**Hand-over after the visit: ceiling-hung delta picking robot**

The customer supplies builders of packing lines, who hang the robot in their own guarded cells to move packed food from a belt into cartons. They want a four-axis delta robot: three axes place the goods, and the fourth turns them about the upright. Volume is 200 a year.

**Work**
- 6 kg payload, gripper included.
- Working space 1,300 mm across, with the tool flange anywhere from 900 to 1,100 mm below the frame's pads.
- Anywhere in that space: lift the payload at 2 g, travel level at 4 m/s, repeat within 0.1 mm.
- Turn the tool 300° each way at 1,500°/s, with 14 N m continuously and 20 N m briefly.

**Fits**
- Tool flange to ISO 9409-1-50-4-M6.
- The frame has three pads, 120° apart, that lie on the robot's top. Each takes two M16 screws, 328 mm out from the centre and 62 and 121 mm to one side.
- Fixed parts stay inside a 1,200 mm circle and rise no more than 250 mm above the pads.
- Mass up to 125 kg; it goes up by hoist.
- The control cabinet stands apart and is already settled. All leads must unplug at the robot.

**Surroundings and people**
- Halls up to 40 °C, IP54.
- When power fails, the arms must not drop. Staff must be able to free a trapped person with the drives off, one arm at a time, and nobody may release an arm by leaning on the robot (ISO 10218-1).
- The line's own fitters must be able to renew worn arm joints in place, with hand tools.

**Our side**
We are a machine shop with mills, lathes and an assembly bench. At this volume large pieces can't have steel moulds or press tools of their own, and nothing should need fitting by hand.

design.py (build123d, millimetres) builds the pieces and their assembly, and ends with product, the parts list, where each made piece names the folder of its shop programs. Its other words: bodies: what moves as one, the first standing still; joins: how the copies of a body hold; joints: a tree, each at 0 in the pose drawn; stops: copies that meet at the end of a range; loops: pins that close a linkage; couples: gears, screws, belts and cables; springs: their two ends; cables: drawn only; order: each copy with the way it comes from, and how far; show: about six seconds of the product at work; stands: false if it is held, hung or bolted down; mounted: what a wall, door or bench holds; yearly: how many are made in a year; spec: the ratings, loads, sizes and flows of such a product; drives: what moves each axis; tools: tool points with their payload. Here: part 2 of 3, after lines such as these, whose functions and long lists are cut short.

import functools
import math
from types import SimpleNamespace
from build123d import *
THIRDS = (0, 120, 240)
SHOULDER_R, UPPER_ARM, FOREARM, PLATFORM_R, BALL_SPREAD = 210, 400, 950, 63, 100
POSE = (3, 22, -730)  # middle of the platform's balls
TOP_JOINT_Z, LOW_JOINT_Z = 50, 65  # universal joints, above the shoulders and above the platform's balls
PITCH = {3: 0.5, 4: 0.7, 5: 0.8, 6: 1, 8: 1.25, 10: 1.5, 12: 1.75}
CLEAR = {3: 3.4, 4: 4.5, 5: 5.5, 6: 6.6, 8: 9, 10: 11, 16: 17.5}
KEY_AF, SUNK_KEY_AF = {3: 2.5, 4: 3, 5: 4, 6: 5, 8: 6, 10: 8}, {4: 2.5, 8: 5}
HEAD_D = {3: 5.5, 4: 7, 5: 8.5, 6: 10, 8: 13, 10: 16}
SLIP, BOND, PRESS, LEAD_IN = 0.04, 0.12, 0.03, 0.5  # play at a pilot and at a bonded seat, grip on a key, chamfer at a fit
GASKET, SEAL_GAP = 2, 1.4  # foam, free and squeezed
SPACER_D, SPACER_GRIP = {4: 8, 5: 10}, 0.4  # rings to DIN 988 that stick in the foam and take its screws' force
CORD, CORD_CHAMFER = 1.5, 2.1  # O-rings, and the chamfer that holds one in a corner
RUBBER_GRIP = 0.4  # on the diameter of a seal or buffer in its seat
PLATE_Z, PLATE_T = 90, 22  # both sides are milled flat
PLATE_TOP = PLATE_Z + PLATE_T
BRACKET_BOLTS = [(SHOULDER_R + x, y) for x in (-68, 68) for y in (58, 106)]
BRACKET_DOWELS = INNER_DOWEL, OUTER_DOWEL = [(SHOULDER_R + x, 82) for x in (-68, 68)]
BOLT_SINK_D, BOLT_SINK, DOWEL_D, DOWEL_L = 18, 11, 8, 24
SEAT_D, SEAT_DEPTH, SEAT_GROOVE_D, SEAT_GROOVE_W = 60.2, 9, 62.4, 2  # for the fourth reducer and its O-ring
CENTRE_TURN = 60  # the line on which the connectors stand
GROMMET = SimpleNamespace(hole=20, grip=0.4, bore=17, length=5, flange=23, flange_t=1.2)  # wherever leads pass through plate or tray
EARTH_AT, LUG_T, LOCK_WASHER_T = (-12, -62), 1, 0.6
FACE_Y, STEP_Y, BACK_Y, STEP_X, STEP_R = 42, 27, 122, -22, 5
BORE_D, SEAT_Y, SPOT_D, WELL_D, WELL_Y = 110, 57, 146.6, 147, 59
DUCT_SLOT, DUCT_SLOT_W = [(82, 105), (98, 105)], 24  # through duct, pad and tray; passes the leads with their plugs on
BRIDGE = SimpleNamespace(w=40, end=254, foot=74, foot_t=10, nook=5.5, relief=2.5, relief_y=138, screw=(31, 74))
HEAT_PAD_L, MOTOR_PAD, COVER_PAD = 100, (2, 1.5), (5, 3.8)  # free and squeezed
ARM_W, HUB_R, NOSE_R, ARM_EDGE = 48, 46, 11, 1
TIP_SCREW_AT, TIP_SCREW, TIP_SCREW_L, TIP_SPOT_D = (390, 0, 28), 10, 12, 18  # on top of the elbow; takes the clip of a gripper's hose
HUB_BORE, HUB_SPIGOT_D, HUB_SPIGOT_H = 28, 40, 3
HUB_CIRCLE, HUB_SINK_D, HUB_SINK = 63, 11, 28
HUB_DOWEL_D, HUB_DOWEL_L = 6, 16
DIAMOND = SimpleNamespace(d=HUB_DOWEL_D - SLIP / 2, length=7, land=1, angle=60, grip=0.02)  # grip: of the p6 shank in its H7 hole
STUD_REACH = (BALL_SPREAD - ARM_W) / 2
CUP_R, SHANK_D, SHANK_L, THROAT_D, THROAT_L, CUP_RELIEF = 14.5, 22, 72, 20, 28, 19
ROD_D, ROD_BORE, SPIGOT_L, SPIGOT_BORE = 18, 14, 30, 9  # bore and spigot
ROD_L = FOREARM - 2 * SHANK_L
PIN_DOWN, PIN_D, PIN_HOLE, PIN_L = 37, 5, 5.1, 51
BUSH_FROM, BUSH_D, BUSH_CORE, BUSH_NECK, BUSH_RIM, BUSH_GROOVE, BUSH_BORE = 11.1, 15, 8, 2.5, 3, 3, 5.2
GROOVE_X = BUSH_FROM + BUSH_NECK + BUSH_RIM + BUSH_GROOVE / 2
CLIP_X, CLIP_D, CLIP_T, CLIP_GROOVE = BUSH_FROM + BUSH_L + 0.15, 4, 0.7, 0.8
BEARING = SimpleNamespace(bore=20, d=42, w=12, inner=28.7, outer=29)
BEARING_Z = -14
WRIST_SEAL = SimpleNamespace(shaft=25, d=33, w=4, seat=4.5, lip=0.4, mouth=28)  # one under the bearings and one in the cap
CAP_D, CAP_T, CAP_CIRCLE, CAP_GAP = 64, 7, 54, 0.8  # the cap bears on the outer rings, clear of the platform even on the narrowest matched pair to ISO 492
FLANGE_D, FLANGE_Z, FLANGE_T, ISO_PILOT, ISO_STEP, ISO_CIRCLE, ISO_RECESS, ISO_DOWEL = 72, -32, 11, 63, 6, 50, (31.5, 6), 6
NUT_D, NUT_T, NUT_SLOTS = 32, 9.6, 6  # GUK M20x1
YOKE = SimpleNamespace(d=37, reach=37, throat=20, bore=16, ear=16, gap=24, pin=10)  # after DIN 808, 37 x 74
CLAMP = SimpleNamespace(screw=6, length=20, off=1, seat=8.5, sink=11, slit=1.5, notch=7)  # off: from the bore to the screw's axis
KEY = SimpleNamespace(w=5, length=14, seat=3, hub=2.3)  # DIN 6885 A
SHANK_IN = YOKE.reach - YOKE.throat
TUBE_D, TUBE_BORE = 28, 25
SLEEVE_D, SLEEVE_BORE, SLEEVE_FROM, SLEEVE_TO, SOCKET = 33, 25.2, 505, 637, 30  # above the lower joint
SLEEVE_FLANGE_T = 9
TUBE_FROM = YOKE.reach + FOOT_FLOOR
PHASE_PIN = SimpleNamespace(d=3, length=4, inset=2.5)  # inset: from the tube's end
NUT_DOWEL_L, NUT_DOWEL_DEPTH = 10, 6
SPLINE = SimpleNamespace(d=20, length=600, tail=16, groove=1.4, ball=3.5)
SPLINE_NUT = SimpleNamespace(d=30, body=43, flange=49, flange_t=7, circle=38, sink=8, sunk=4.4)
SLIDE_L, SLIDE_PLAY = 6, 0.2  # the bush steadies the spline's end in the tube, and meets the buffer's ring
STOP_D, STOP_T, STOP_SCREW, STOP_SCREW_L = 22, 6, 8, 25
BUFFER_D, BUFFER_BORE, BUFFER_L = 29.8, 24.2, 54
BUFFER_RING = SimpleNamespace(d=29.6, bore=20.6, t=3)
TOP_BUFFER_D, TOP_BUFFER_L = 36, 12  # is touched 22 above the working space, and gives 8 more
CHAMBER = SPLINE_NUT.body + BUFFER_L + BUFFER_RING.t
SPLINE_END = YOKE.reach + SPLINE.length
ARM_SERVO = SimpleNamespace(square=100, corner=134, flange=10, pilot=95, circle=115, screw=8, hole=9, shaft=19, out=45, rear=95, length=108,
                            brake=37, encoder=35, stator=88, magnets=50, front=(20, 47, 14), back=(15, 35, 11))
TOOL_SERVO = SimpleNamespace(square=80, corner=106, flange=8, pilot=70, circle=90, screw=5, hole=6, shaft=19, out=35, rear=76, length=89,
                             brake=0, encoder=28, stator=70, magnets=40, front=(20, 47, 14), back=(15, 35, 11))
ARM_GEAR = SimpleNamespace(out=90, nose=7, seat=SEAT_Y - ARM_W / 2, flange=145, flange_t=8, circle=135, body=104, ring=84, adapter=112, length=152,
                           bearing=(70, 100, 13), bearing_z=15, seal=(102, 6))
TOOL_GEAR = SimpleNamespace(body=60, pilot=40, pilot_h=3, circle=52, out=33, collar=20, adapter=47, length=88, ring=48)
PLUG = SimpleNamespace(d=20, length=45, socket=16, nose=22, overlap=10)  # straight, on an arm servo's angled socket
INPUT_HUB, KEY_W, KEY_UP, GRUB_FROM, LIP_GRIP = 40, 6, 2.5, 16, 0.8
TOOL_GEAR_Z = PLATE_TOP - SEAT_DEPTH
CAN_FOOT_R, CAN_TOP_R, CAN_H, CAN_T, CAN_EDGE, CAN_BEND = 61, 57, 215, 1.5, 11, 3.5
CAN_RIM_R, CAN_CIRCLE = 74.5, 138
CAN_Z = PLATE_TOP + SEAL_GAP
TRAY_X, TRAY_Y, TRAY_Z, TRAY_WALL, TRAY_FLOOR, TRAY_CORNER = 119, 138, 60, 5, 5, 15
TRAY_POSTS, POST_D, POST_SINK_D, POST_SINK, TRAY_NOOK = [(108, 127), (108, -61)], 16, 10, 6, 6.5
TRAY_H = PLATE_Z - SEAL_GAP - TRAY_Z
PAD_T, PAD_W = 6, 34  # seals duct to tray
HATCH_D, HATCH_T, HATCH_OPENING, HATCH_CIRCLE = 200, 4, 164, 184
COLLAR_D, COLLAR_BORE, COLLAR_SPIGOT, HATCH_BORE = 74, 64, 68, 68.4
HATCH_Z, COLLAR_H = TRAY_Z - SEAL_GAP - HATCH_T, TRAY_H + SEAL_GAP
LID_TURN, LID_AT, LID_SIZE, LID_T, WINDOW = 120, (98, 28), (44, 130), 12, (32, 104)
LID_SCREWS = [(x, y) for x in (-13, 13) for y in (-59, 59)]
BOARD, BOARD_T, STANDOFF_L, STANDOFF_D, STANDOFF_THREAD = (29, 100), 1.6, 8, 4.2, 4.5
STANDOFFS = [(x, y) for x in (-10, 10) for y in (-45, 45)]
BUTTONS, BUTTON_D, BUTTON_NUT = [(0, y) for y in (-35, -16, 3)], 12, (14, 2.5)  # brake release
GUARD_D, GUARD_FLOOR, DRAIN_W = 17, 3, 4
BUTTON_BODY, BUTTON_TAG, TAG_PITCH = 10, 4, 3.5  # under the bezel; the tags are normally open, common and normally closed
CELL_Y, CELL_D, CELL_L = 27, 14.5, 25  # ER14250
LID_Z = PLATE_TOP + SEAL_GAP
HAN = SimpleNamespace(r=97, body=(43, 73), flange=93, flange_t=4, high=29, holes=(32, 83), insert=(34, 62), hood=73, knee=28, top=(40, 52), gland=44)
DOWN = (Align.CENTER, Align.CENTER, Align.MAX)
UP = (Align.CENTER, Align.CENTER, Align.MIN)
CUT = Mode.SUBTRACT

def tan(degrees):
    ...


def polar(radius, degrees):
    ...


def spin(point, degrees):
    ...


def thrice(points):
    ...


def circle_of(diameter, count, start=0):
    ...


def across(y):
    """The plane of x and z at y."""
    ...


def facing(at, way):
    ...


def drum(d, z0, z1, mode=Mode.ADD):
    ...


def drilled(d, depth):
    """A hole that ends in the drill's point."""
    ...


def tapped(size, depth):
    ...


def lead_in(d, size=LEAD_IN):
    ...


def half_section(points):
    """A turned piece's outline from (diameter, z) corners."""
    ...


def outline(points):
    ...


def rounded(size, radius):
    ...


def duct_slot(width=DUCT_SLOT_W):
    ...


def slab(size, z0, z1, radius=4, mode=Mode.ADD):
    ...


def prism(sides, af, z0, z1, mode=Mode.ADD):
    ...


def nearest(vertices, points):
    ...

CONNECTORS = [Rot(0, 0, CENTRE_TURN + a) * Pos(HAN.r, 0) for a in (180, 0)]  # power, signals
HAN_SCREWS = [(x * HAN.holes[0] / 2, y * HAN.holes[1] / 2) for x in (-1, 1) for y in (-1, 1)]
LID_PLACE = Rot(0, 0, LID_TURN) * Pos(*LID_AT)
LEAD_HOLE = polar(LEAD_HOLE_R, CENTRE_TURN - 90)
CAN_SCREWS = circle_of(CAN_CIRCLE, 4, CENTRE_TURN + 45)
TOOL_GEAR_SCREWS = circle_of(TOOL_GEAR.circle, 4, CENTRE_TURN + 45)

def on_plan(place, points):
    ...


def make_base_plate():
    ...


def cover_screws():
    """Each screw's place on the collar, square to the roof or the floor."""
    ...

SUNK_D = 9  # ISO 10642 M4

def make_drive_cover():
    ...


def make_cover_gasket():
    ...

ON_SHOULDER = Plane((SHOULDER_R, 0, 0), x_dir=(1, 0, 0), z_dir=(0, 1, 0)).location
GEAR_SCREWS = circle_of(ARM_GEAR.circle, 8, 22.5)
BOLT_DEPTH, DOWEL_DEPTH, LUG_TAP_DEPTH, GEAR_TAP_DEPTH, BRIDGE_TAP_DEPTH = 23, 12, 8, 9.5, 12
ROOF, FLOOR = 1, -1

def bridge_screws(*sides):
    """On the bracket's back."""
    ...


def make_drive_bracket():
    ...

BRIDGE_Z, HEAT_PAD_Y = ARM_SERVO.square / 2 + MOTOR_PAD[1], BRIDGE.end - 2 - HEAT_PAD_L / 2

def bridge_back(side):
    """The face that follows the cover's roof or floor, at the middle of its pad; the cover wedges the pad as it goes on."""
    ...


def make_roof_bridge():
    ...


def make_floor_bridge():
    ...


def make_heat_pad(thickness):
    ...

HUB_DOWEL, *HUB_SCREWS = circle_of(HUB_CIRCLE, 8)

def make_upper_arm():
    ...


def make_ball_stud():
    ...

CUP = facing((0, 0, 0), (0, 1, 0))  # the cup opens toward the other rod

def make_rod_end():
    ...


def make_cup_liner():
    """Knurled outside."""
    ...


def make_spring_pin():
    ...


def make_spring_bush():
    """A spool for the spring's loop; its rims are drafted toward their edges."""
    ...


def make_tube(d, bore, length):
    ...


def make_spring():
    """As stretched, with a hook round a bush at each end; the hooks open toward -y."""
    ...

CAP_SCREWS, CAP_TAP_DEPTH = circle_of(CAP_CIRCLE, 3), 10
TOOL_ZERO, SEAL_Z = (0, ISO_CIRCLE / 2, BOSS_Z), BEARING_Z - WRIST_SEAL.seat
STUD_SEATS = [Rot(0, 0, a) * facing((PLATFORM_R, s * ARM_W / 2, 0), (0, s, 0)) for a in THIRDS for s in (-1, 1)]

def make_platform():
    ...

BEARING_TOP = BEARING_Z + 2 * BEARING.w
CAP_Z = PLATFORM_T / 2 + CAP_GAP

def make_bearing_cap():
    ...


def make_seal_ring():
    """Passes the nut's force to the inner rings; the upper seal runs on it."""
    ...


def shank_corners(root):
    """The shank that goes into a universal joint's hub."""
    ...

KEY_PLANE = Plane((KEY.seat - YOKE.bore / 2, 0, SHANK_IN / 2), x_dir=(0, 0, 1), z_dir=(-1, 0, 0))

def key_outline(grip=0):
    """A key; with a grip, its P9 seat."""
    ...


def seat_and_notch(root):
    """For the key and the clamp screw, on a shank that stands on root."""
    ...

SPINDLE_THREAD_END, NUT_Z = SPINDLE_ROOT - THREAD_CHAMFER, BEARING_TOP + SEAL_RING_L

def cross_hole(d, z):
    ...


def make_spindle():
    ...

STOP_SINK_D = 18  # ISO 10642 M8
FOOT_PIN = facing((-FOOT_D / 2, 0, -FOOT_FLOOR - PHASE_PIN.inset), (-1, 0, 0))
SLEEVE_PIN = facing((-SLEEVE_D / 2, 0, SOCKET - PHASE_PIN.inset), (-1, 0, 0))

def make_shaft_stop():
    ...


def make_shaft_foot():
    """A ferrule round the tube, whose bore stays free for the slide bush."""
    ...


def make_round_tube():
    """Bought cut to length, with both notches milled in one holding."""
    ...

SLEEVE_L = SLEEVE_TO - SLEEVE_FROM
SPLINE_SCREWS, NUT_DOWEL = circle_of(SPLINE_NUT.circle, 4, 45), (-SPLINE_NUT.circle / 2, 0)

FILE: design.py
def sleeve_corners():
    """From the lower end to the flange's face."""
    d, under = SPLINE_NUT.flange, SLEEVE_L - SLEEVE_FLANGE_T
    return [(SLEEVE_D - 2, 0), (SLEEVE_D, 1), (SLEEVE_D, under), (d - 2 * LEAD_IN, under), (d, under + LEAD_IN), (d, SLEEVE_L - LEAD_IN), (d - 2 * LEAD_IN, SLEEVE_L)]


def make_shaft_sleeve():
    with BuildPart() as sleeve:
        revolve(half_section([(0, 0), *sleeve_corners(), (0, SLEEVE_L)]), Axis.Z)
        drum(SLEEVE_BORE, 0, SLEEVE_L, CUT)
        drum(TUBE_D + BOND, 0, SOCKET, CUT)
        with Locations(facing((0, 0, 0), (0, 0, -1))):
            lead_in(TUBE_D + BOND)
        with Locations(SLEEVE_PIN):
            drum(PHASE_PIN.d, -PHASE_PIN.length, 0, CUT)
        with Locations((0, 0, SLEEVE_L)):
            drum(SPLINE_NUT.d, -CHAMBER, 0, CUT)
            lead_in(SPLINE_NUT.d)
            with Locations((0, 0, -CHAMBER)):
                lead_in(SLEEVE_BORE)
            with Locations(SPLINE_SCREWS):
                drum(4, -SLEEVE_FLANGE_T, 0, CUT)
            with Locations(NUT_DOWEL):
                drilled(PHASE_PIN.d, NUT_DOWEL_DEPTH)
    return sleeve.part


def make_buffer_ring():
    """Spreads the slide bush's blow over the end buffer."""
    with BuildPart() as ring:
        drum(BUFFER_RING.d, 0, BUFFER_RING.t)
        chamfer(ring.edges().filter_by(GeomType.CIRCLE), LEAD_IN)
        drum(BUFFER_RING.bore, 0, BUFFER_RING.t, CUT)
    return ring.part


def make_slide_bush():
    with BuildPart() as bush:
        drum(TUBE_BORE - SLIDE_PLAY, 0, SLIDE_L)
        chamfer(bush.edges().filter_by(GeomType.CIRCLE), LEAD_IN)
        drum(SPLINE.tail + SLIDE_PLAY, 0, SLIDE_L, CUT)
    return bush.part


SPLINE_TRACKS = circle_of(SPLINE.d + SPLINE.ball - 2 * SPLINE.groove, 2)
STOP_TAP_DEPTH = STOP_SCREW_L - STOP_T + 2


def make_spline_shaft():
    """Bought with both ends machined; the shank's root is the origin."""
    tail, end = SLIDE_L - SPLINE.length, -SPLINE.length
    with BuildPart() as shaft:
        revolve(half_section([(0, SHANK_IN), *shank_corners(0)[::-1], (SPLINE.d, 0), (SPLINE.d, tail), (SPLINE.tail, tail),
                              (SPLINE.tail, end + LEAD_IN), (SPLINE.tail - 2 * LEAD_IN, end), (0, end)]), Axis.Z)
        with Locations(SPLINE_TRACKS):
            drum(SPLINE.ball, tail, -1, CUT)
        seat_and_notch(Location())
        with Locations(facing((0, 0, end), (0, 0, -1))):
            tapped(STOP_SCREW, STOP_TAP_DEPTH)
    return shaft.part


def make_spline_nut():
    """The flange bears on z = 0."""
    n = SPLINE_NUT
    with BuildPart() as nut:
        drum(n.d - SLIP, -n.body, 0)
        chamfer(nut.edges().sort_by(Axis.Z)[0], LEAD_IN)
        drum(n.flange, 0, n.flange_t)
        drum(SPLINE.d + 0.2, -n.body, n.flange_t, CUT)
        with Locations(SPLINE_TRACKS):
            drum(SPLINE.ball - SLIP, -n.body, n.flange_t)
        with Locations([(*p, n.flange_t) for p in SPLINE_SCREWS]):
            CounterBoreHole(CLEAR[4] / 2, n.sink / 2, n.sunk, n.flange_t)
        with Locations(NUT_DOWEL):
            drum(PHASE_PIN.d + SLIP / 2, 0, n.flange_t, CUT)
    return nut.part


CLAMP_SEAT = facing((CLAMP.seat, YOKE.bore / 2 + CLAMP.off, YOKE.reach - SHANK_IN / 2), (1, 0, 0))  # where a yoke's screw bears


def make_yoke():
    """The joint's centre is the origin, the hub points up, and the ears lie on x."""
    with BuildPart() as yoke:
        drum(YOKE.d, -YOKE.ear, YOKE.reach)
        with BuildSketch(Plane.YZ):
            Rectangle(2 * YOKE.d, 2 * YOKE.throat)
            SlotCenterPoint((0, YOKE.throat), (0, 0), YOKE.ear, mode=CUT)
        extrude(amount=YOKE.d, both=True, mode=CUT)
        Box(YOKE.gap, YOKE.d, 2 * YOKE.throat, mode=CUT)
        drum(YOKE.bore, YOKE.throat, YOKE.reach, CUT)
        cross_hole(YOKE.pin + SLIP, 0)
        with Locations((0, 0, YOKE.reach)):
            lead_in(YOKE.bore)
            Box(YOKE.bore / 2 + KEY.hub, KEY.w, SHANK_IN, align=(Align.MAX, Align.CENTER, Align.MAX), mode=CUT)
            Box(CLAMP.slit, YOKE.d, SHANK_IN, align=(Align.CENTER, Align.MIN, Align.MAX), mode=CUT)
        with Locations(CLAMP_SEAT):
            drum(CLAMP.screw, -YOKE.d, 0, CUT)
            drum(CLEAR[CLAMP.screw], -CLAMP.seat, 0, CUT)
            drum(CLAMP.sink, 0, YOKE.d, CUT)
    return yoke.part


def make_joint_cross():
    with BuildPart() as cross:
        Box(YOKE.ear - 2, YOKE.ear - 2, YOKE.ear - 2)
        for way in ((1, 0, 0), (0, 1, 0)):
            with Locations(facing((0, 0, 0), way)):
                drum(YOKE.pin + 2, -YOKE.gap / 2 + SLIP, YOKE.gap / 2 - SLIP)
                drum(YOKE.pin, -YOKE.d / 2 + 0.5, YOKE.d / 2 - 0.5)
    return cross.part


# ================================================================ can, tray and service lid
def can_line(inset=0):
    """The can's outside, from the middle of its top to its rim; with an inset, its inside."""
    corners = [(0, CAN_H - inset), (CAN_TOP_R - inset, CAN_H - inset), (CAN_FOOT_R - inset, CAN_T - inset), (CAN_RIM_R, CAN_T - inset)]
    with BuildLine() as line:
        Polyline(corners)
        fillet(nearest(line.vertices(), corners[1:2]), CAN_EDGE - inset)
        fillet(nearest(line.vertices(), corners[2:3]), CAN_BEND + inset)
    return line.line


def make_can():
    with BuildPart() as can:
        with BuildSketch(Plane.XZ):
            with BuildLine():
                add([can_line(), can_line(CAN_T)])
                Line((0, CAN_H), (0, CAN_H - CAN_T))
                Line((CAN_RIM_R, 0), (CAN_RIM_R, CAN_T))
            make_face()
        revolve(axis=Axis.Z)
        with Locations(CAN_SCREWS):
            drum(CLEAR[4], 0, CAN_T, CUT)
    return can.part


def can_gasket_outline():
    with BuildSketch() as sketch:
        Circle(CAN_RIM_R)
        Circle(CAN_FOOT_R + 1, mode=CUT)
        with Locations(CAN_SCREWS):
            Circle((SPACER_D[4] - SPACER_GRIP) / 2, mode=CUT)
    return sketch.sketch


def tray_outline(inset=0):
    x, y = TRAY_X - inset, TRAY_Y - inset
    with BuildSketch() as sketch:
        add(outline(thrice([(x, 2 * (polar(x, 30)[0] - y)), (x, y)])))
        fillet(sketch.vertices(), TRAY_CORNER - inset)
    return sketch.sketch


def tray_room():
    with BuildSketch() as sketch:
        add(tray_outline(TRAY_WALL))
        with Locations(thrice(TRAY_POSTS)):
            Circle(POST_D / 2, mode=CUT)
    with BuildSketch() as room:
        add(Face(sketch.faces().sort_by(SortBy.AREA)[-1].outer_wire().offset_2d(-TRAY_NOOK, Kind.ARC).offset_2d(TRAY_NOOK)))
    return room.sketch


HATCH_SCREWS, BOARD_POSTS = circle_of(HATCH_CIRCLE, 6), on_plan(LID_PLACE, STANDOFFS)
TRAY_SLOTS = [Rot(0, 0, a) * duct_slot() for a in THIRDS]


def make_cable_tray():
    with BuildPart() as tray:
        extrude(tray_outline(), TRAY_H)
        extrude(Plane.XY.offset(TRAY_FLOOR) * tray_room(), TRAY_H, dir=(0, 0, 1), mode=CUT)
        drum(HATCH_OPENING, 0, TRAY_FLOOR, CUT)
        with Locations(HATCH_SCREWS):
            drum(4, 0, TRAY_FLOOR, CUT)
        for slot in TRAY_SLOTS:
            extrude(slot, TRAY_FLOOR, mode=CUT)
        with Locations(BOARD_POSTS):
            drum(STANDOFF_D, 0, TRAY_FLOOR, CUT)
        with Locations(thrice(TRAY_POSTS)):
            drum(CLEAR[5], 0, TRAY_H, CUT)
            drum(POST_SINK_D, 0, POST_SINK, CUT)
    return tray.part


def hatch_outline(gasket=False):
    with BuildSketch() as sketch:
        Circle(HATCH_D / 2)
        Circle((HATCH_OPENING if gasket else HATCH_BORE) / 2, mode=CUT)
        with Locations(HATCH_SCREWS):
            Circle((SPACER_D[4] - SPACER_GRIP if gasket else CLEAR[4]) / 2, mode=CUT)
    return sketch.sketch


def make_hatch_collar():
    """Walls the leads off from the upper joint."""
    with BuildPart() as collar:
        drum(COLLAR_D, 0, COLLAR_H)
        drum(COLLAR_SPIGOT, -HATCH_T, 0)
        chamfer(collar.edges().sort_by(Axis.Z)[0], LEAD_IN)
        drum(COLLAR_BORE, -HATCH_T, COLLAR_H, CUT)
    return collar.part


def tray_gasket_outline():
    with BuildSketch() as sketch:
        add(tray_outline())
        add(Face(tray_room().face().outer_wire()), mode=CUT)
        with Locations(thrice(TRAY_POSTS)):
            Circle((SPACER_D[5] - SPACER_GRIP) / 2, mode=CUT)
    return sketch.sketch


def hub_gasket_outline():
    with BuildSketch() as sketch:
        Circle(COLLAR_D / 2)
        Circle(COLLAR_BORE / 2, mode=CUT)
    return sketch.sketch


def duct_pad_outline():
    return duct_slot(PAD_W) - duct_slot(PLUG.d)


def lid_outline():
    return rounded(LID_SIZE, 5)


def lid_gasket_outline():
    with BuildSketch() as sketch:
        add(lid_outline())
        RectangleRounded(*WINDOW, 3, mode=CUT)
        with Locations(LID_SCREWS):
            Circle((SPACER_D[4] - SPACER_GRIP) / 2, mode=CUT)
    return sketch.sketch


BUTTON_HOLE = BUTTON_D + 0.2


def make_service_lid():
    with BuildPart() as lid:
        extrude(lid_outline(), LID_T)
        with Locations(LID_SCREWS):
            drum(CLEAR[4], 0, LID_T, CUT)
        with Locations([(*p, LID_T) for p in BUTTONS]):
            CounterBoreHole(BUTTON_HOLE / 2, GUARD_D / 2, LID_T - GUARD_FLOOR, LID_T)
            lead_in(GUARD_D)
            Box(LID_SIZE[0], DRAIN_W, LID_T - GUARD_FLOOR, align=(Align.MIN, Align.CENTER, Align.MAX), mode=CUT)
    return lid.part


def board_outline():
    with BuildSketch() as sketch:
        RectangleRounded(*BOARD, 2)
        with Locations(STANDOFFS):
            Circle(1.6, mode=CUT)
    return sketch.sketch


def flat(shape, thickness):
    with BuildPart() as piece:
        extrude(shape, thickness, dir=(0, 0, 1))
    return piece.part


def make_can_gasket():
    return flat(can_gasket_outline(), GASKET)


def make_tray_gasket():
    return flat(tray_gasket_outline(), GASKET)


def make_hub_gasket():
    return flat(hub_gasket_outline(), GASKET)


def make_lid_gasket():
    return flat(lid_gasket_outline(), GASKET)


def make_duct_pad():
    return flat(duct_pad_outline(), PAD_T)


def make_tray_hatch():
    return flat(hatch_outline(), HATCH_T)


def make_hatch_gasket():
    return flat(hatch_outline(gasket=True), GASKET)


def make_brake_board():
    return flat(board_outline(), BOARD_T)


# ================================================================ servos and reducers, bought
def servo_square(s, z0, z1, mode=Mode.ADD):
    with BuildPart() as block:
        with Locations((0, 0, z0)):
            Box(s.square, s.square, z1 - z0, align=UP)
        drum(s.corner, z0, z1, Mode.INTERSECT)
    add(block.part, mode=mode)


def servo_sockets(s):
    """Power and encoder sockets: place, diameter, and how far the plug's lead stands off."""
    if s.brake:
        return [(facing((-s.square / 2, -8, s.rear - 20), (-1, 0, 0)), PLUG.socket, 18),
                (Rot(0, 0, -20) * facing((-s.square / 2 + 8, 0, s.length + s.brake + 17), (-1, 0, 0)), PLUG.socket, 26)]
    return [(facing((y, -s.square / 2, z), (0, -1, 0)), 10, 6) for y, z in ((-7, s.rear - 26), (7, s.rear))]


def socket_knee(s, k):
    place, _, off = servo_sockets(s)[k]
    return (place * Pos(0, 0, off)).position


def angled_socket(s, k):
    """On an arm servo; its mouth looks toward the flange."""
    place, d, off = servo_sockets(s)[k]
    with Locations(place):
        drum(d - 2, -2, off)
    with Locations(socket_knee(s, k)):
        drum(d, -PLUG.nose, d / 2)


def make_servo_housing(s):
    """The flange's face is z = 0, and the shaft points down."""
    with BuildPart() as housing:
        servo_square(s, 0, s.flange)
        prism(8, s.square, s.flange, s.length)
        drum(s.pilot - SLIP, -3, 0)
        drum(s.front[0] + 1, -3, s.length, CUT)
        drum(s.front[1], 2, s.rear, CUT)
        drum(s.stator, 18, s.rear, CUT)
        drum(s.back[1], s.rear, s.rear + s.back[2], CUT)
        with Locations(circle_of(s.circle, 4, 45)):
            drum(s.hole, 0, s.flange, CUT)
        if s.brake:
            angled_socket(s, 0)
        else:
            for place, d, _ in servo_sockets(s):
                with Locations(place):
                    drum(d - 4, -1, 4)
    return housing.part


def make_servo_stator(s):
    with BuildPart() as stator:
        drum(s.stator, 30, s.rear - 12)
        drum(s.stator - 8, 20, s.rear - 2)  # end windings
        drum(s.magnets + 1, 0, s.rear, CUT)
    return stator.part


def make_servo_rotor(s):
    with BuildPart() as rotor:
        drum(s.shaft, -s.out, 0)
        chamfer(rotor.edges().sort_by(Axis.Z)[0], 1)
        drum(s.front[0] - SLIP, 0, 2 + s.front[2])
        drum(s.front[0] + 5, 2 + s.front[2], s.rear)
        drum(s.magnets, 30, s.rear - 12)
        drum(s.back[0] - SLIP, s.rear, s.length + s.brake)
        drum(9, s.length + s.brake, s.length + s.brake + 16)
        with Locations((s.shaft / 2, 0, 3 - s.out)):
            Box(2 * KEY_UP, KEY_W, s.out - 10, align=UP)
    return rotor.part


def make_servo_brake(s):
    with BuildPart() as brake:
        prism(8, s.square, s.length, s.length + s.brake)
        drum(s.back[0] + 1, s.length, s.length + s.brake, CUT)
    return brake.part


def make_servo_encoder(s):
    z = s.length + s.brake
    with BuildPart() as encoder:
        drum(s.square - 16, z, z + s.encoder)
        fillet(encoder.edges().sort_by(Axis.Z)[-1], 5)
        drum(10, z, z + 18, CUT)
        if s.brake:
            angled_socket(s, 1)
    return encoder.part


def make_arm_plug(k):
    """Straight, and slim enough for the duct's slot."""
    with BuildPart() as plug:
        with Locations(socket_knee(ARM_SERVO, k) - Vector(0, 0, PLUG.nose - PLUG.overlap)):
            drum(PLUG.d, -PLUG.length, 0)
            drum(PLUG.socket, -PLUG.overlap, 0, CUT)
        chamfer(plug.edges().sort_by(Axis.Z)[0], 4)
    return plug.part


def make_tool_plug(k):
    """A right-angle plug on its socket; the lead leaves toward the motor's flange."""
    place, d, off = servo_sockets(TOOL_SERVO)[k]
    with BuildPart() as plug:
        with Locations(place):
            drum(d, 1, off + 4)
        with Locations(socket_knee(TOOL_SERVO, k)):
            drum(0.7 * d, -1.3 * d, 0)
        with Locations(place):
            drum(d - 4, 0, 4, CUT)
    return plug.part


def plug_end(s, k):
    return socket_knee(s, k) - Vector(0, 0, PLUG.nose - PLUG.overlap + PLUG.length if s.brake else 1.3 * servo_sockets(s)[k][1])


def adapter(g, s):
    """The block of a reducer that takes the servo, with a key hole to the input's set screw."""
    servo_square(s, g.adapter, g.length)
    drum(INPUT_HUB + 8, g.adapter + 3, g.length, CUT)
    drum(s.pilot, g.length - 4, g.length, CUT)
    with Locations([(*p, g.length) for p in circle_of(s.circle, 4, 45)]):
        drum(s.screw, -20, 0, CUT)
    with Locations(facing((0, 0, g.length - GRUB_FROM), (1, 0, 0))):
        drum(9, 0, s.square, CUT)


def make_gear_housing():
    """The output's face is z = 0."""
    g = ARM_GEAR
    with BuildPart() as housing:
        drum(BORE_D - SLIP, g.nose, g.seat)
        chamfer(housing.edges().sort_by(Axis.Z)[0], 1)
        drum(g.flange, g.seat, g.seat + g.flange_t)
        drum(g.body, g.seat, g.adapter)
        adapter(g, ARM_SERVO)
        drum(g.seal[0], g.nose, g.nose + g.seal[1], CUT)
        drum(g.bearing[1], g.nose, g.bearing_z + g.bearing[2], CUT)
        drum(g.ring, g.nose, g.adapter - 12, CUT)
        drum(30, g.nose, g.length, CUT)
        with Locations(GEAR_SCREWS):
            drum(CLEAR[5], g.seat, g.seat + g.flange_t, CUT)
    return housing.part


def make_gear_output():
    """Flange and planet carrier."""
    g = ARM_GEAR
    with BuildPart() as output:
        drum(g.out, 0, g.bearing_z - 1)
        drum(g.bearing[0] + 8, 0, g.bearing_z)
        drum(g.bearing[0], 0, g.bearing_z + g.bearing[2] + 1)
        drum(g.ring - 1, g.bearing_z + g.bearing[2] + 1, g.adapter - 13)
        drum(15, 40, g.adapter, CUT)
        drum(HUB_SPIGOT_D, 0, 6, CUT)
        with Locations(HUB_SCREWS):
            drum(6, 0, 13, CUT)
        with Locations(HUB_DOWEL):
            drum(HUB_DOWEL_D, 0, 8, CUT)
    return output.part


def make_gear_seal():
    """A radial lip seal, with its lip as it stands free."""
    (d, w), lip = ARM_GEAR.seal, ARM_GEAR.out - 2 * LIP_GRIP
    with BuildPart() as seal:
        revolve(half_section([(d, 0), (d, w), (d - 3, w), (d - 3, 1.5), (lip + 6, 1.5), (lip + 4, w - 1), (lip, w - 1.5), (lip, w - 2.5), (lip + 3, 0)]), Axis.Z)
    return seal.part


def make_wrist_seal():
    """A thin lip seal, as it stands free."""
    d, w, lip = WRIST_SEAL.d + RUBBER_GRIP, WRIST_SEAL.w, WRIST_SEAL.shaft - 2 * WRIST_SEAL.lip
    with BuildPart() as seal:
        revolve(half_section([(d, 0), (d, w), (d - 3, w), (d - 3, 1), (lip + 4, 1), (lip + 2, w - 0.5), (lip, w - 1), (lip, w - 1.5), (lip + 2, 0)]), Axis.Z)
    return seal.part


def make_gear_input(g, s):
    """Sun shaft with the keyed hub for the servo."""
    with BuildPart() as sun:
        drum(14, g.adapter * 0.4, g.adapter)
        drum(30 - SLIP, g.adapter - 12, g.adapter + 4)
        drum(INPUT_HUB, g.adapter + 4, g.length - 6)
        drum(s.shaft, g.length - s.out - 1, g.length, CUT)
        with Locations((s.shaft / 2, 0, g.length - s.out)):
            Box(2 * KEY_UP + 0.4, KEY_W, s.out, align=UP, mode=CUT)
        with Locations(facing((0, 0, g.length - GRUB_FROM), (1, 0, 0))):
            drum(6, 0, INPUT_HUB, CUT)
    return sun.part


def make_tool_gear_housing():
    """The mounting face is z = 0, and the shaft points down."""
    g = TOOL_GEAR
    with BuildPart() as housing:
        drum(g.pilot - SLIP, -g.pilot_h, 0)
        drum(g.body, 0, g.adapter)
        adapter(g, TOOL_SERVO)
        drum(g.collar, -g.pilot_h, g.adapter, CUT)
        drum(g.ring, 16, g.adapter - 12, CUT)
        drum(30, 16, g.length, CUT)
        with Locations(circle_of(g.circle, 4, 45)):
            drum(5, 0, 10, CUT)
    return housing.part


def make_tool_gear_output():
    g, root = TOOL_GEAR, TOP_JOINT_Z + YOKE.reach - TOOL_GEAR_Z
    with BuildPart() as output:
        drum(YOKE.bore - SLIP, -g.out, 0)
        chamfer(output.edges().sort_by(Axis.Z)[0], LEAD_IN)
        drum(g.collar - SLIP, root, 16.1)
        drum(g.ring - 1, 16.1, g.adapter - 13)
        drum(15, 18, g.adapter, CUT)
        seat_and_notch(Pos(0, 0, root) * Rot(180, 0, 0))
    return output.part


def make_ring(bore, d, width):
    """A bearing or its ring, in the catalogue's order of sizes."""
    return make_tube(d, bore, width)


# ================================================================ connectors and small electrics, bought
def make_connector_housing():
    with BuildPart() as housing:
        slab((HAN.body[0], HAN.flange), 0, HAN.flange_t)
        slab(HAN.body, 0, HAN.high)
        slab((HAN.insert[0] + 0.2, HAN.insert[1] + 0.2), 0, HAN.high, 2, CUT)
        with Locations(HAN_SCREWS):
            drum(CLEAR[4], 0, HAN.flange_t, CUT)
    return housing.part


def make_connector_insert():
    with BuildPart() as insert:
        slab(HAN.insert, 6, HAN.high + 18, 2)
        chamfer(insert.faces().sort_by(Axis.Z)[-1].edges(), 1)
    return insert.part


def make_connector_hood():
    with BuildPart() as hood:
        slab(HAN.body, 0, HAN.knee)
        loft([Plane.XY.offset(z) * rounded(size, 4) for z, size in ((HAN.knee, HAN.body), (HAN.hood, HAN.top))])
        slab((HAN.insert[0] + 0.2, HAN.insert[1] + 0.2), 0, HAN.knee + 10, 2, CUT)
        drum(32, 0, HAN.hood, CUT)
    return hood.part


def make_connector_gland():
    with BuildPart() as gland:
        for z0, z1 in ((0, 6), (13, 20)):
            prism(6, HAN.gland, z0, z1)
        drum(HAN.gland - 4, 0, 25)
        fillet(gland.edges().sort_by(Axis.Z)[-1], 4)
        drum(32, -8, 0)
        drum(22, -8, 25, CUT)
    return gland.part


def make_connector_lever():
    """A stirrup at one end of the housing that pulls the hood down."""
    w, end = HAN.body[0] / 2, HAN.body[1] / 2
    with BuildPart() as lever:
        with BuildSketch(Plane.YZ) as cheek:
            add(outline([(end - 24, 10), (end - 12, 8), (end + 13, 22), (end + 13, 29), (end - 8, 31), (end - 15, 42), (end - 23, 40), (end - 18, 26)]))
            fillet(cheek.vertices(), 2)
        extrude(amount=w + 1.5, both=True)
        Box(2 * w, 2 * end + 20, 4 * HAN.high, mode=CUT)
    return lever.part


def make_button():
    with BuildPart() as button:
        drum(BUTTON_D + 3, 0, 3)
        drum(BUTTON_D - 2, 3, 5.5)
        fillet(button.edges().sort_by(Axis.Z)[-1], 2)
        drum(BUTTON_D, -BUTTON_BODY, 0)
        with Locations([(k * TAG_PITCH, 0, -BUTTON_BODY) for k in (-1, 0, 1)]):
            Box(0.6, 2, BUTTON_TAG, align=DOWN)
    return button.part


def make_button_nut():
    with BuildPart() as nut:
        prism(6, BUTTON_NUT[0], 0, BUTTON_NUT[1])
        drum(BUTTON_D, 0, BUTTON_NUT[1], CUT)
    return nut.part


def make_cell():
    with BuildPart() as cell:
        drum(CELL_D, -CELL_L / 2, CELL_L / 2)
        fillet(cell.edges().filter_by(GeomType.CIRCLE), 0.6)
    return cell.part


CLIP_WALL = 1.2


def make_cell_clip():
    """About the cell's axis; the adhesive foot lies toward +y."""
    with BuildPart() as clip:
        drum(CELL_D + 2 * CLIP_WALL, -7, 7)
        with Locations((0, CELL_D / 2 + CLIP_WALL / 2, 0)):
            Box(14, CLIP_WALL + 1, 14)
        drum(CELL_D, -7, 7, CUT)
        with Locations((0, -CELL_D / 2, 0)):
            Box(CELL_D - 1.2, CELL_D, 14, mode=CUT)
    return clip.part


def make_grommet():
    """Its flange lies on z = 0."""
    g = GROMMET
    with BuildPart() as grommet:
        drum(g.flange, 0, g.flange_t)
        drum(g.hole + g.grip, -g.length, 0)
        drum(g.bore, -g.length, g.flange_t, CUT)
        fillet(grommet.faces().sort_by(Axis.Z)[-1].edges().sort_by(SortBy.RADIUS)[0], 1)
    return grommet.part


def make_oval_grommet():
    g, bore = GROMMET, DUCT_SLOT_W - GROMMET.hole + GROMMET.bore
    with BuildPart() as grommet:
        extrude(duct_slot(DUCT_SLOT_W + g.flange - g.hole), g.flange_t)
        extrude(duct_slot(DUCT_SLOT_W + g.grip), -g.length)
        extrude(duct_slot(bore), g.length, both=True, mode=CUT)
        fillet(grommet.faces().sort_by(Axis.Z)[-1].inner_wires()[0].edges(), 1)
    return grommet.part


def make_earth_lug():
    with BuildPart() as lug:
        drum(10, 0, LUG_T)
        with Locations((9, 0, 0)):
            Box(10, 4, LUG_T, align=UP)
        with Locations(facing((10, 0, 2), (1, 0, 0))):
            drum(4, 0, 7)
        drum(5.3, 0, LUG_T, CUT)
    return lug.part


# ================================================================ standard parts
def hex_socket(af, top, depth):
    prism(6, af, top - depth, top, CUT)


def make_cap_screw(d, length):
    with BuildPart() as screw:
        drum(HEAD_D[d], 0, d)
        chamfer(screw.edges().sort_by(Axis.Z)[-1], d / 12)
        drum(d, -length, 0)
        chamfer(screw.edges().sort_by(Axis.Z)[0], min(0.12 * d, 0.6))
        hex_socket(KEY_AF[d], d, 0.55 * d)
    return screw.part


def make_sunk_screw(d, length, sink):
    with BuildPart() as screw:
        revolve(half_section([(0, 0), (sink - SLIP, 0), (d, (d - sink + SLIP) / 2), (d, 0.1 * d - length), (0.8 * d, -length), (0, -length)]), Axis.Z)
        hex_socket(SUNK_KEY_AF[d], 0, 0.45 * d)
    return screw.part


def make_button_screw():
    with BuildPart() as screw:
        with BuildSketch(Plane.XZ):
            with BuildLine():
                Polyline((3.5, 5.5), (0, 5.5), (0, -TIP_SCREW_L), (4.4, -TIP_SCREW_L), (5, 0.6 - TIP_SCREW_L), (5, 0), (8.75, 0), (8.75, 0.8))
                RadiusArc((3.5, 5.5), (8.75, 0.8), 8)
            make_face()
        revolve(axis=Axis.Z)
        hex_socket(6, 5.5, 3.3)
    return screw.part


def make_key():
    return flat(key_outline(), KEY.w)


def make_set_screw(d, length):
    with BuildPart() as screw:
        drum(d, -length, 0)
        chamfer(screw.edges().sort_by(Axis.Z)[0], 0.6)
        hex_socket(d / 2, 0, 0.4 * length)
    return screw.part


def make_pin(d, length):
    with BuildPart() as pin:
        drum(d, 0, length)
        chamfer(pin.edges().filter_by(GeomType.CIRCLE), d / 10)
    return pin.part


def make_hub_dowel():
    """A round shank under a diamond head, whose two lands lie on y."""
    shank, point_y = HUB_DOWEL_L - DIAMOND.length, (math.sqrt(DIAMOND.d**2 - DIAMOND.land**2) + DIAMOND.land / tan(DIAMOND.angle / 2)) / 2
    point_x = point_y * tan(DIAMOND.angle / 2)
    with BuildPart() as pin:
        drum(HUB_DOWEL_D + DIAMOND.grip, 0, shank)
        drum(DIAMOND.d, shank, HUB_DOWEL_L)
        ends = pin.edges().filter_by(GeomType.CIRCLE).sort_by(Axis.Z)
        chamfer([ends[0], ends[-1]], HUB_DOWEL_D / 10)
        with BuildSketch(Plane.XY.offset(shank)):
            Circle(HUB_DOWEL_D)
            add(outline([(point_x, 0), (0, point_y), (-point_x, 0), (0, -point_y)]), mode=CUT)
        extrude(amount=DIAMOND.length, mode=CUT)
    return pin.part


def make_e_clip():
    with BuildPart() as clip:
        drum(9, 0, CLIP_T)
        drum(CLIP_D, 0, CLIP_T, CUT)
        with Locations((4, 0, 0)):
            Box(8, 3.3, CLIP_T, align=UP, mode=CUT)
    return clip.part


def make_lock_nut():
    with BuildPart() as nut:
        revolve(half_section([(BEARING.bore, 0), (NUT_D - 5, 0), (NUT_D, 1.5), (NUT_D, NUT_SLOTS), (NUT_D - 4.5, NUT_SLOTS),
                              (NUT_D - 4.5, NUT_T - 1), (NUT_D - 6.5, NUT_T), (BEARING.bore, NUT_T)]), Axis.Z)
        with PolarLocations(NUT_D / 2, 4):
            Box(4, 4, NUT_T, align=UP, mode=CUT)
    return nut.part

def make_o_ring(bore):
    with BuildPart() as ring:
        Torus((bore + CORD) / 2, CORD / 2)
    return ring.part


def make_standoff():
    """Closed at the end that shows under the tray."""
    with BuildPart() as standoff:
        drum(STANDOFF_D, 0, STANDOFF_L)
        drum(3, STANDOFF_L - STANDOFF_THREAD, STANDOFF_L, CUT)
    return standoff.part


BASE = Pos(0, 0, -POSE[2] - FLANGE_Z)  # the robot hangs by its plate; heights count from the tool flange
SIDES = [BASE * Rot(0, 0, a) for a in THIRDS]
FLIP = Rot(180, 0, 0)


def rise(third, tool):
    """How far that arm stands above the level, with the platform at tool."""
    x, y = spin(tool[:2], -third)
    out, down = x + PLATFORM_R - SHOULDER_R, tool[2]
    span = math.hypot(out, down)
    return math.degrees(math.atan2(down, out) + math.acos((UPPER_ARM**2 + span**2 + y**2 - FOREARM**2) / (2 * UPPER_ARM * span)))


def point(place, *at):
    return tuple((place * Pos(*at)).position) if at else tuple(place.position)


def way(place, *toward):
    return tuple(Vector(point(place, *toward)) - place.position)


RISES = [rise(a, POSE) for a in THIRDS]
ARMS = [side * Pos(SHOULDER_R, 0) * Rot(0, -up, 0) for side, up in zip(SIDES, RISES)]
PLATFORM = BASE * Pos(*POSE)
ELBOW_STUDS = [arm * facing((UPPER_ARM, s * BALL_SPREAD / 2, 0), (0, s, 0)) for arm in ARMS for s in (-1, 1)]
PLATFORM_STUDS = [PLATFORM * seat * Pos(0, 0, STUD_REACH) for seat in STUD_SEATS]


def rod_place(elbow, low):
    """At the elbow's ball, z up along the rod, y toward the other rod of the pair."""
    up = (elbow.position - low.position).normalized()
    return Plane(elbow.position, x_dir=Vector(way(elbow, 0, 0, -1)).cross(up), z_dir=up).location


RODS = [rod_place(*balls) for balls in zip(ELBOW_STUDS, PLATFORM_STUDS)]
ROD_ENDS = [rod * end for rod in RODS for end in (Location(), Pos(0, 0, -FOREARM) * Rot(0, 180, 0))]
PIN_ENDS = [end * Pos(0, 0, -PIN_DOWN) * Rot(0, s * 90, 0) for end in ROD_ENDS for s in (-1, 1)]
SPRING_ENDS = [[point(RODS[k + other], side * GROOVE_X * (1 - 2 * other), 0, -down) for other in (0, 1)]
               for k in (0, 2, 4) for down in (PIN_DOWN, FOREARM - PIN_DOWN) for side in (-1, 1)]
SPRINGS = [Plane(a, x_dir=way(RODS[k // 4 * 2], 1, 0, 0), z_dir=Vector(b) - Vector(a)).location for k, (a, b) in enumerate(SPRING_ENDS)]

GEARS = [side * ON_SHOULDER * Pos(0, 0, ARM_W / 2) for side in SIDES]
OUTPUTS = [arm * Plane((0, ARM_W / 2, 0), x_dir=(1, 0, 0), z_dir=(0, 1, 0)).location for arm in ARMS]
SERVOS = [gear * Pos(0, 0, ARM_GEAR.length) for gear in GEARS]
BRIDGES = [(side * Pos(SHOULDER_R, 0) * Rot(0, 90 - 90 * half, 0), half) for side in SIDES for half in (ROOF, FLOOR)]
TOOL_GEAR_AT = BASE * Pos(0, 0, TOOL_GEAR_Z) * Rot(0, 0, CENTRE_TURN)
TOOL_SERVO_AT = TOOL_GEAR_AT * Pos(0, 0, TOOL_GEAR.length)


def grub_place(gear, g, s):
    return gear * facing((s.shaft / 2 + KEY_UP + 8, 0, g.length - GRUB_FROM), (1, 0, 0))


TOP_JOINT, LOW_JOINT = BASE * Pos(0, 0, TOP_JOINT_Z), PLATFORM * Pos(0, 0, LOW_JOINT_Z)
SHAFT_UP = (TOP_JOINT.position - LOW_JOINT.position).normalized()
SHAFT_L = (TOP_JOINT.position - LOW_JOINT.position).length
SHAFT_X = Vector(0, 1, 0).cross(SHAFT_UP).normalized()  # both of the shaft's yokes have their ears on this line
INNER, OUTER = (Plane(joint.position, x_dir=SHAFT_X, z_dir=SHAFT_UP).location for joint in (TOP_JOINT, LOW_JOINT))
TOP_YOKE, LOW_YOKE = TOP_JOINT * Rot(0, 0, 90), LOW_JOINT * Rot(0, 0, 90) * FLIP
CROSSES = [Plane(joint.position, x_dir=SHAFT_X, z_dir=SHAFT_X.cross(Vector(0, 1, 0))).location for joint in (TOP_JOINT, LOW_JOINT)]
YOKES = [TOP_YOKE, INNER * FLIP, OUTER, LOW_YOKE]
SHANKS = [place * Pos(0, 0, YOKE.reach) * FLIP for place in YOKES]
SPINDLE = PLATFORM * Rot(0, 0, 90)
SLEEVE, SPLINE_NUT_AT, SPLINE_TAIL = OUTER * Pos(0, 0, SLEEVE_FROM), OUTER * Pos(0, 0, SLEEVE_TO), INNER * Pos(0, 0, -SPLINE_END)
PHASE_PINS = [SHANKS[2] * FOOT_PIN, SLEEVE * SLEEVE_PIN]

HOUSINGS = [BASE * Pos(0, 0, PLATE_TOP) * c for c in CONNECTORS]
LID = BASE * Pos(0, 0, LID_Z) * LID_PLACE
BOARD_AT = BASE * Pos(0, 0, TRAY_Z + STANDOFF_L) * LID_PLACE
CELL = LID * Pos(0, CELL_Y, -CELL_D / 2 - CLIP_WALL - 0.5) * Rot(90, 0, 0)


def at_each(places, points, z, turn=Location()):
    return [place * Pos(*p, z) * turn for place in places for p in points]


if __name__ == "__main__":
    bracket, cover, cover_gasket, duct_pad, arm = make_drive_bracket(), make_drive_cover(), make_cover_gasket(), make_duct_pad(), make_upper_arm()
    stud, rod_end, liner, rod = make_ball_stud(), make_rod_end(), make_cup_liner(), make_tube(ROD_D, ROD_BORE, ROD_L)
    spring_pin, spring_bush, e_clip, spring = make_spring_pin(), make_spring_bush(), make_e_clip(), make_spring()
    yoke, cross, key, wrist_seal = make_yoke(), make_joint_cross(), make_key(), make_wrist_seal()
    roof_bridge, floor_bridge, motor_pad, cover_pad = make_roof_bridge(), make_floor_bridge(), make_heat_pad(MOTOR_PAD[0]), make_heat_pad(COVER_PAD[0])
    gear_housing, gear_output, gear_input = make_gear_housing(), make_gear_output(), make_gear_input(ARM_GEAR, ARM_SERVO)
    race = sum(ARM_GEAR.bearing[:2]) / 2
    gear_inner, gear_outer = make_ring(ARM_GEAR.bearing[0], race - 0.1, ARM_GEAR.bearing[2]), make_ring(race, *ARM_GEAR.bearing[1:])
    gear_seal = make_gear_seal()
    housing, stator, rotor, brake, encoder = (make(ARM_SERVO) for make in (make_servo_housing, make_servo_stator, make_servo_rotor, make_servo_brake, make_servo_encoder))
    front_bearing, back_bearing, power_plug, encoder_plug = make_ring(*ARM_SERVO.front), make_ring(*ARM_SERVO.back), make_arm_plug(0), make_arm_plug(1)
    inner_ring, outer_ring = make_ring(BEARING.bore, BEARING.inner, BEARING.w), make_ring(BEARING.outer, BEARING.d, BEARING.w)
    han_housing, han_insert, han_hood, han_gland, han_lever = make_connector_housing(), make_connector_insert(), make_connector_hood(), make_connector_gland(), make_connector_lever()
    button, button_nut, standoff, grommet, oval_grommet = make_button(), make_button_nut(), make_standoff(), make_grommet(), make_oval_grommet()
    spacer_m4, spacer_m5 = (make_tube(SPACER_D[size], size + 0.1, SEAL_GAP) for size in (4, 5))
    gear_o_ring, tip_screw = make_o_ring(BORE_D), make_button_screw()
    m3x5, m4x10, m4x16, m4x20, m5x16, m5x20, m5x35, m6x30, m8x25, m10x30 = (
        make_cap_screw(*size) for size in ((3, 5), (4, 10), (4, 16), (4, 20), (5, 16), (5, 20), (5, 35), (6, 30), (8, 25), (10, 30)))
    sunk, grub_m6, clamp_screw = make_sunk_screw(4, 10, SUNK_D), make_set_screw(6, 8), make_cap_screw(CLAMP.screw, CLAMP.length)
    dowel, hub_dowel, phase_pin = make_pin(DOWEL_D, DOWEL_L), make_hub_dowel(), make_pin(PHASE_PIN.d, PHASE_PIN.length)
    assembly = Compound(children=[
        BASE * make_base_plate(),  # Base plate-1
        *[side * bracket for side in SIDES],  # Drive bracket
        *[p * dowel for p in at_each(SIDES, BRACKET_DOWELS, PLATE_Z - DOWEL_DEPTH + 2)],  # Bracket dowel
        *[p * m10x30 for p in at_each(SIDES, BRACKET_BOLTS, PLATE_TOP - BOLT_SINK)],  # Bracket screw
        *[side * cover for side in SIDES],  # Drive cover
        *[side * across(BACK_Y + GASKET).location * cover_gasket for side in SIDES],  # Cover gasket
        *[side * p * sunk for side in SIDES for p in cover_screws()],  # Cover screw
        *[p * gear_housing for p in GEARS],  # Arm reducer housing
        *[p * gear_output for p in OUTPUTS],  # Arm reducer output
        *[p * gear_input for p in GEARS],  # Arm reducer input
        *[p * Pos(0, 0, ARM_GEAR.bearing_z) * gear_outer for p in GEARS],  # Output bearing outer ring
        *[p * Pos(0, 0, ARM_GEAR.bearing_z) * gear_inner for p in GEARS],  # Output bearing inner ring
        *[p * Pos(0, 0, ARM_GEAR.nose) * gear_seal for p in GEARS],  # Output seal
        *[p * Pos(0, 0, ARM_GEAR.seat - CORD / 2) * gear_o_ring for p in GEARS],  # Arm reducer O-ring
        *[p * m5x16 for p in at_each(GEARS, GEAR_SCREWS, ARM_GEAR.seat + ARM_GEAR.flange_t)],  # Arm reducer screw
        *[p * housing for p in SERVOS],  # Arm servo housing
        *[p * stator for p in SERVOS],  # Arm servo stator
        *[p * rotor for p in SERVOS],  # Arm servo rotor
        *[p * brake for p in SERVOS],  # Arm servo brake
        *[p * encoder for p in SERVOS],  # Arm servo encoder
        *[p * Pos(0, 0, 2) * front_bearing for p in SERVOS],  # Arm servo front bearing
        *[p * Pos(0, 0, ARM_SERVO.rear) * back_bearing for p in SERVOS],  # Arm servo rear bearing
        *[p * m8x25 for p in at_each(SERVOS, circle_of(ARM_SERVO.circle, 4, 45), ARM_SERVO.flange)],  # Arm servo screw
        *[p * roof_bridge for p, _ in BRIDGES[::2]],  # Roof bridge
        *[p * floor_bridge for p, _ in BRIDGES[1::2]],  # Floor bridge
        *[side * p * Pos(0, 0, BRIDGE.foot_t) * m5x20 for side in SIDES for p in bridge_screws(ROOF, FLOOR)],  # Bridge screw
        *[p * Pos(0, HEAT_PAD_Y, BRIDGE_Z - MOTOR_PAD[0]) * motor_pad for p, _ in BRIDGES],  # Motor heat pad
        *[p * bridge_back(half).location * cover_pad for p, half in BRIDGES],  # Cover heat pad
        *[p * power_plug for p in SERVOS],  # Power plug
        *[p * encoder_plug for p in SERVOS],  # Encoder plug
        *[grub_place(p, ARM_GEAR, ARM_SERVO) * grub_m6 for p in GEARS],  # Input set screw
        grub_place(TOOL_GEAR_AT, TOOL_GEAR, TOOL_SERVO) * grub_m6,  # Input set screw-4
        *[p * arm for p in ARMS],  # Upper arm
        *[p * hub_dowel for p in at_each(OUTPUTS, [HUB_DOWEL], DIAMOND.length - HUB_DOWEL_L)],  # Hub dowel
        *[p * m6x30 for p in at_each(OUTPUTS, HUB_SCREWS, HUB_SINK - ARM_W, FLIP)],  # Hub screw
        *[p * Pos(*TIP_SCREW_AT) * tip_screw for p in ARMS],  # Elbow screw
        *[p * stud for p in ELBOW_STUDS + PLATFORM_STUDS],  # Ball stud
        *[p * Pos(0, 0, SHANK_L - FOREARM) * rod for p in RODS],  # Forearm tube
        *[p * rod_end for p in ROD_ENDS],  # Rod end
        *[p * CUP * liner for p in ROD_ENDS],  # Cup liner
        *[p * spring_pin for p in PIN_ENDS[::2]],  # Spring pin
        *[p * Pos(0, 0, BUSH_FROM) * spring_bush for p in PIN_ENDS],  # Spring bush
        *[p * Pos(0, 0, CLIP_X + 0.05) * e_clip for p in PIN_ENDS],  # E-clip
        *[p * spring for p in SPRINGS],  # Spring
        PLATFORM * make_platform(),  # Platform-1
        *[PLATFORM * Pos(0, 0, BEARING_Z + k * BEARING.w) * outer_ring for k in (0, 1)],  # Spindle bearing outer ring
        *[PLATFORM * Pos(0, 0, BEARING_Z + k * BEARING.w) * inner_ring for k in (0, 1)],  # Spindle bearing inner ring
        PLATFORM * Pos(0, 0, CAP_Z) * make_bearing_cap(),  # Bearing cap-1
        *[p * m4x16 for p in at_each([PLATFORM], CAP_SCREWS, CAP_Z + CAP_T)],  # Cap screw
        *[PLATFORM * p * wrist_seal for p in (Pos(0, 0, SEAL_Z), Pos(0, 0, BEARING_TOP + WRIST_SEAL.seat) * FLIP)],  # Spindle seal
        SPINDLE * make_spindle(),  # Spindle-1
        SPINDLE * Pos(0, 0, BEARING_TOP) * make_seal_ring(),  # Seal ring-1
        SPINDLE * Pos(0, 0, NUT_Z) * make_lock_nut(),  # Lock nut-1
        *[p * yoke for p in YOKES],  # Yoke
        *[p * cross for p in CROSSES],  # Joint cross
        *[p * CLAMP_SEAT * clamp_screw for p in YOKES],  # Clamp screw
        *[p * KEY_PLANE.location * key for p in SHANKS],  # Hub key
        INNER * Pos(0, 0, -YOKE.reach) * make_spline_shaft(),  # Spline shaft-1
        SPLINE_NUT_AT * make_spline_nut(),  # Spline nut-1
        *[p * m4x10 for p in at_each([SPLINE_NUT_AT], SPLINE_SCREWS, SPLINE_NUT.flange_t - SPLINE_NUT.sunk)],  # Spline nut screw
        INNER * Pos(0, 0, -YOKE.reach - TOP_BUFFER_L) * make_tube(TOP_BUFFER_D, SPLINE.d - RUBBER_GRIP, TOP_BUFFER_L),  # Top buffer-1
        SPLINE_NUT_AT * Pos(*NUT_DOWEL, 0.5 - NUT_DOWEL_DEPTH) * make_pin(PHASE_PIN.d, NUT_DOWEL_L),  # Nut dowel-1
        SPLINE_NUT_AT * Pos(0, 0, BUFFER_RING.t - CHAMBER) * make_tube(BUFFER_D, BUFFER_BORE, BUFFER_L),  # End buffer-1
        SPLINE_NUT_AT * Pos(0, 0, -CHAMBER) * make_buffer_ring(),  # Buffer ring-1
        SPLINE_TAIL * make_slide_bush(),  # Slide bush-1
        SPLINE_TAIL * make_shaft_stop(),  # Shaft stop-1
        SPLINE_TAIL * Pos(0, 0, -STOP_T) * FLIP * make_sunk_screw(STOP_SCREW, STOP_SCREW_L, STOP_SINK_D),  # Stop screw-1
        SHANKS[2] * make_shaft_foot(),  # Shaft foot-1
        OUTER * Pos(0, 0, TUBE_FROM) * make_round_tube(),  # Round tube-1
        SLEEVE * make_shaft_sleeve(),  # Shaft sleeve-1
        *[p * Pos(0, 0, 0.1 - PHASE_PIN.length) * phase_pin for p in PHASE_PINS],  # Phase pin
        TOOL_GEAR_AT * make_tool_gear_housing(),  # Tool reducer housing-1
        BASE * Pos(0, 0, TOOL_GEAR_Z) * Rot(0, 0, 90) * make_tool_gear_output(),  # Tool reducer output-1
        TOOL_GEAR_AT * make_gear_input(TOOL_GEAR, TOOL_SERVO),  # Tool reducer input-1
        TOOL_GEAR_AT * Pos(0, 0, SEAT_GROOVE_W / 2) * make_o_ring(TOOL_GEAR.body),  # Tool reducer O-ring-1
        *[p * m5x20 for p in at_each([BASE], TOOL_GEAR_SCREWS, PLATE_Z, FLIP)],  # Tool reducer screw
        TOOL_SERVO_AT * make_servo_housing(TOOL_SERVO),  # Tool servo housing-1
        TOOL_SERVO_AT * make_servo_stator(TOOL_SERVO),  # Tool servo stator-1
        TOOL_SERVO_AT * make_servo_rotor(TOOL_SERVO),  # Tool servo rotor-1
        TOOL_SERVO_AT * make_servo_encoder(TOOL_SERVO),  # Tool servo encoder-1
        TOOL_SERVO_AT * Pos(0, 0, 2) * front_bearing,  # Tool servo front bearing-1
        TOOL_SERVO_AT * Pos(0, 0, TOOL_SERVO.rear) * back_bearing,  # Tool servo rear bearing-1
        *[p * m5x20 for p in at_each([TOOL_SERVO_AT], circle_of(TOOL_SERVO.circle, 4, 45), TOOL_SERVO.flange)],  # Tool servo screw
        TOOL_SERVO_AT * make_tool_plug(0),  # Tool power plug-1
        TOOL_SERVO_AT * make_tool_plug(1),  # Tool encoder plug-1
        BASE * Pos(0, 0, CAN_Z) * make_can(),  # Can-1
        BASE * Pos(0, 0, PLATE_TOP) * make_can_gasket(),  # Can gasket-1
        *[p * spacer_m4 for p in at_each([BASE], CAN_SCREWS, PLATE_TOP)],  # Can spacer
        *[p * m4x10 for p in at_each([BASE], CAN_SCREWS, CAN_Z + CAN_T)],  # Can screw
        BASE * Pos(0, 0, TRAY_Z) * make_cable_tray(),  # Cable tray-1
        BASE * Pos(0, 0, PLATE_Z - GASKET) * make_tray_gasket(),  # Tray gasket-1
        BASE * Pos(0, 0, PLATE_Z - GASKET) * make_hub_gasket(),  # Hub gasket-1
        *[p * spacer_m5 for p in at_each(SIDES, TRAY_POSTS, PLATE_Z - SEAL_GAP)],  # Tray spacer
        *[p * m5x35 for p in at_each(SIDES, TRAY_POSTS, TRAY_Z + POST_SINK, FLIP)],  # Tray screw
        BASE * Pos(0, 0, HATCH_Z) * make_tray_hatch(),  # Tray hatch-1
        BASE * Pos(0, 0, HATCH_Z + HATCH_T) * make_hatch_collar(),  # Hatch collar-1
        BASE * Pos(0, 0, TRAY_Z - GASKET) * make_hatch_gasket(),  # Hatch gasket-1
        *[p * spacer_m4 for p in at_each([BASE], HATCH_SCREWS, TRAY_Z - SEAL_GAP)],  # Hatch spacer
        *[p * m4x10 for p in at_each([BASE], HATCH_SCREWS, HATCH_Z, FLIP)],  # Hatch screw
        *[side * Pos(0, 0, TRAY_Z - PAD_T) * duct_pad for side in SIDES],  # Duct pad
        *[side * Pos(0, 0, TRAY_Z + TRAY_FLOOR) * oval_grommet for side in SIDES],  # Tray grommet
        *[BASE * Pos(*LEAD_HOLE, z) * turn * grommet for z, turn in ((PLATE_TOP, Location()), (PLATE_Z, FLIP))],  # Plate grommet
        BASE * Pos(*EARTH_AT, PLATE_Z) * FLIP * make_earth_lug(),  # Earth lug-1
        BASE * Pos(*EARTH_AT, PLATE_Z - LUG_T) * FLIP * make_tube(10, 5.3, LOCK_WASHER_T),  # Earth washer-1
        BASE * Pos(*EARTH_AT, PLATE_Z - LUG_T - LOCK_WASHER_T) * FLIP * make_cap_screw(5, 10),  # Earth screw-1
        LID * make_service_lid(),  # Service lid-1
        LID * Pos(0, 0, -SEAL_GAP) * make_lid_gasket(),  # Lid gasket-1
        *[p * spacer_m4 for p in at_each([LID], LID_SCREWS, -SEAL_GAP)],  # Lid spacer
        *[p * m4x20 for p in at_each([LID], LID_SCREWS, LID_T)],  # Lid screw
        *[p * button for p in at_each([LID], BUTTONS, GUARD_FLOOR)],  # Brake button
        *[p * button_nut for p in at_each([LID], BUTTONS, 0, FLIP)],  # Button nut
        *[p * standoff for p in at_each([BOARD_AT], STANDOFFS, -STANDOFF_L)],  # Standoff
        BOARD_AT * make_brake_board(),  # Brake board-1
        *[p * m3x5 for p in at_each([BOARD_AT], STANDOFFS, BOARD_T)],  # Board screw
        CELL * make_cell_clip(),  # Cell clip-1
        CELL * make_cell(),  # Encoder cell-1
        *[p * han_housing for p in HOUSINGS],  # Connector housing
        *[p * han_insert for p in HOUSINGS],  # Connector insert
        *[p * m4x10 for p in at_each(HOUSINGS, HAN_SCREWS, HAN.flange_t)],  # Connector screw
        *[p * Pos(0, 0, HAN.high) * han_hood for p in HOUSINGS],  # Connector hood
        *[p * Pos(0, 0, HAN.high + HAN.hood) * han_gland for p in HOUSINGS],  # Connector gland
        *[p * Rot(0, 0, a) * han_lever for p in HOUSINGS for a in (0, 180)],  # Connector lever
    ])

# ================================================================ the product
def copies(name, count=1, k=0):
    """The k-th run of count copies of a piece."""
    return [f"{name}-{k * count + n + 1}" for n in range(count)]


def each(names, k=0):
    return [f"{name}-{k + 1}" for name in names]


def made(material, finish, **words):
    return {"material": material, "finish": finish, **words}


def thread(d, at, z0, z1, pitch=None, male=False):
    return {"male": male, "d": d, "pitch": pitch or PITCH[d], "from": point(at, 0, 0, z0), "to": point(at, 0, 0, z1)}


def adapter_threads(g, s):
    return [thread(s.screw, Pos(*p), g.length, g.length - 20) for p in circle_of(s.circle, 4, 45)]


def input_thread(g, s):
    return [thread(6, facing((0, 0, g.length - GRUB_FROM), (1, 0, 0)), INPUT_HUB / 2, s.shaft / 2 + KEY_UP)]


DARK, BLACK, WHITE, FOAM = "#484642 paint", "#2f3032 anodised aluminium", "#f2f3f4 paint", "black rubber"
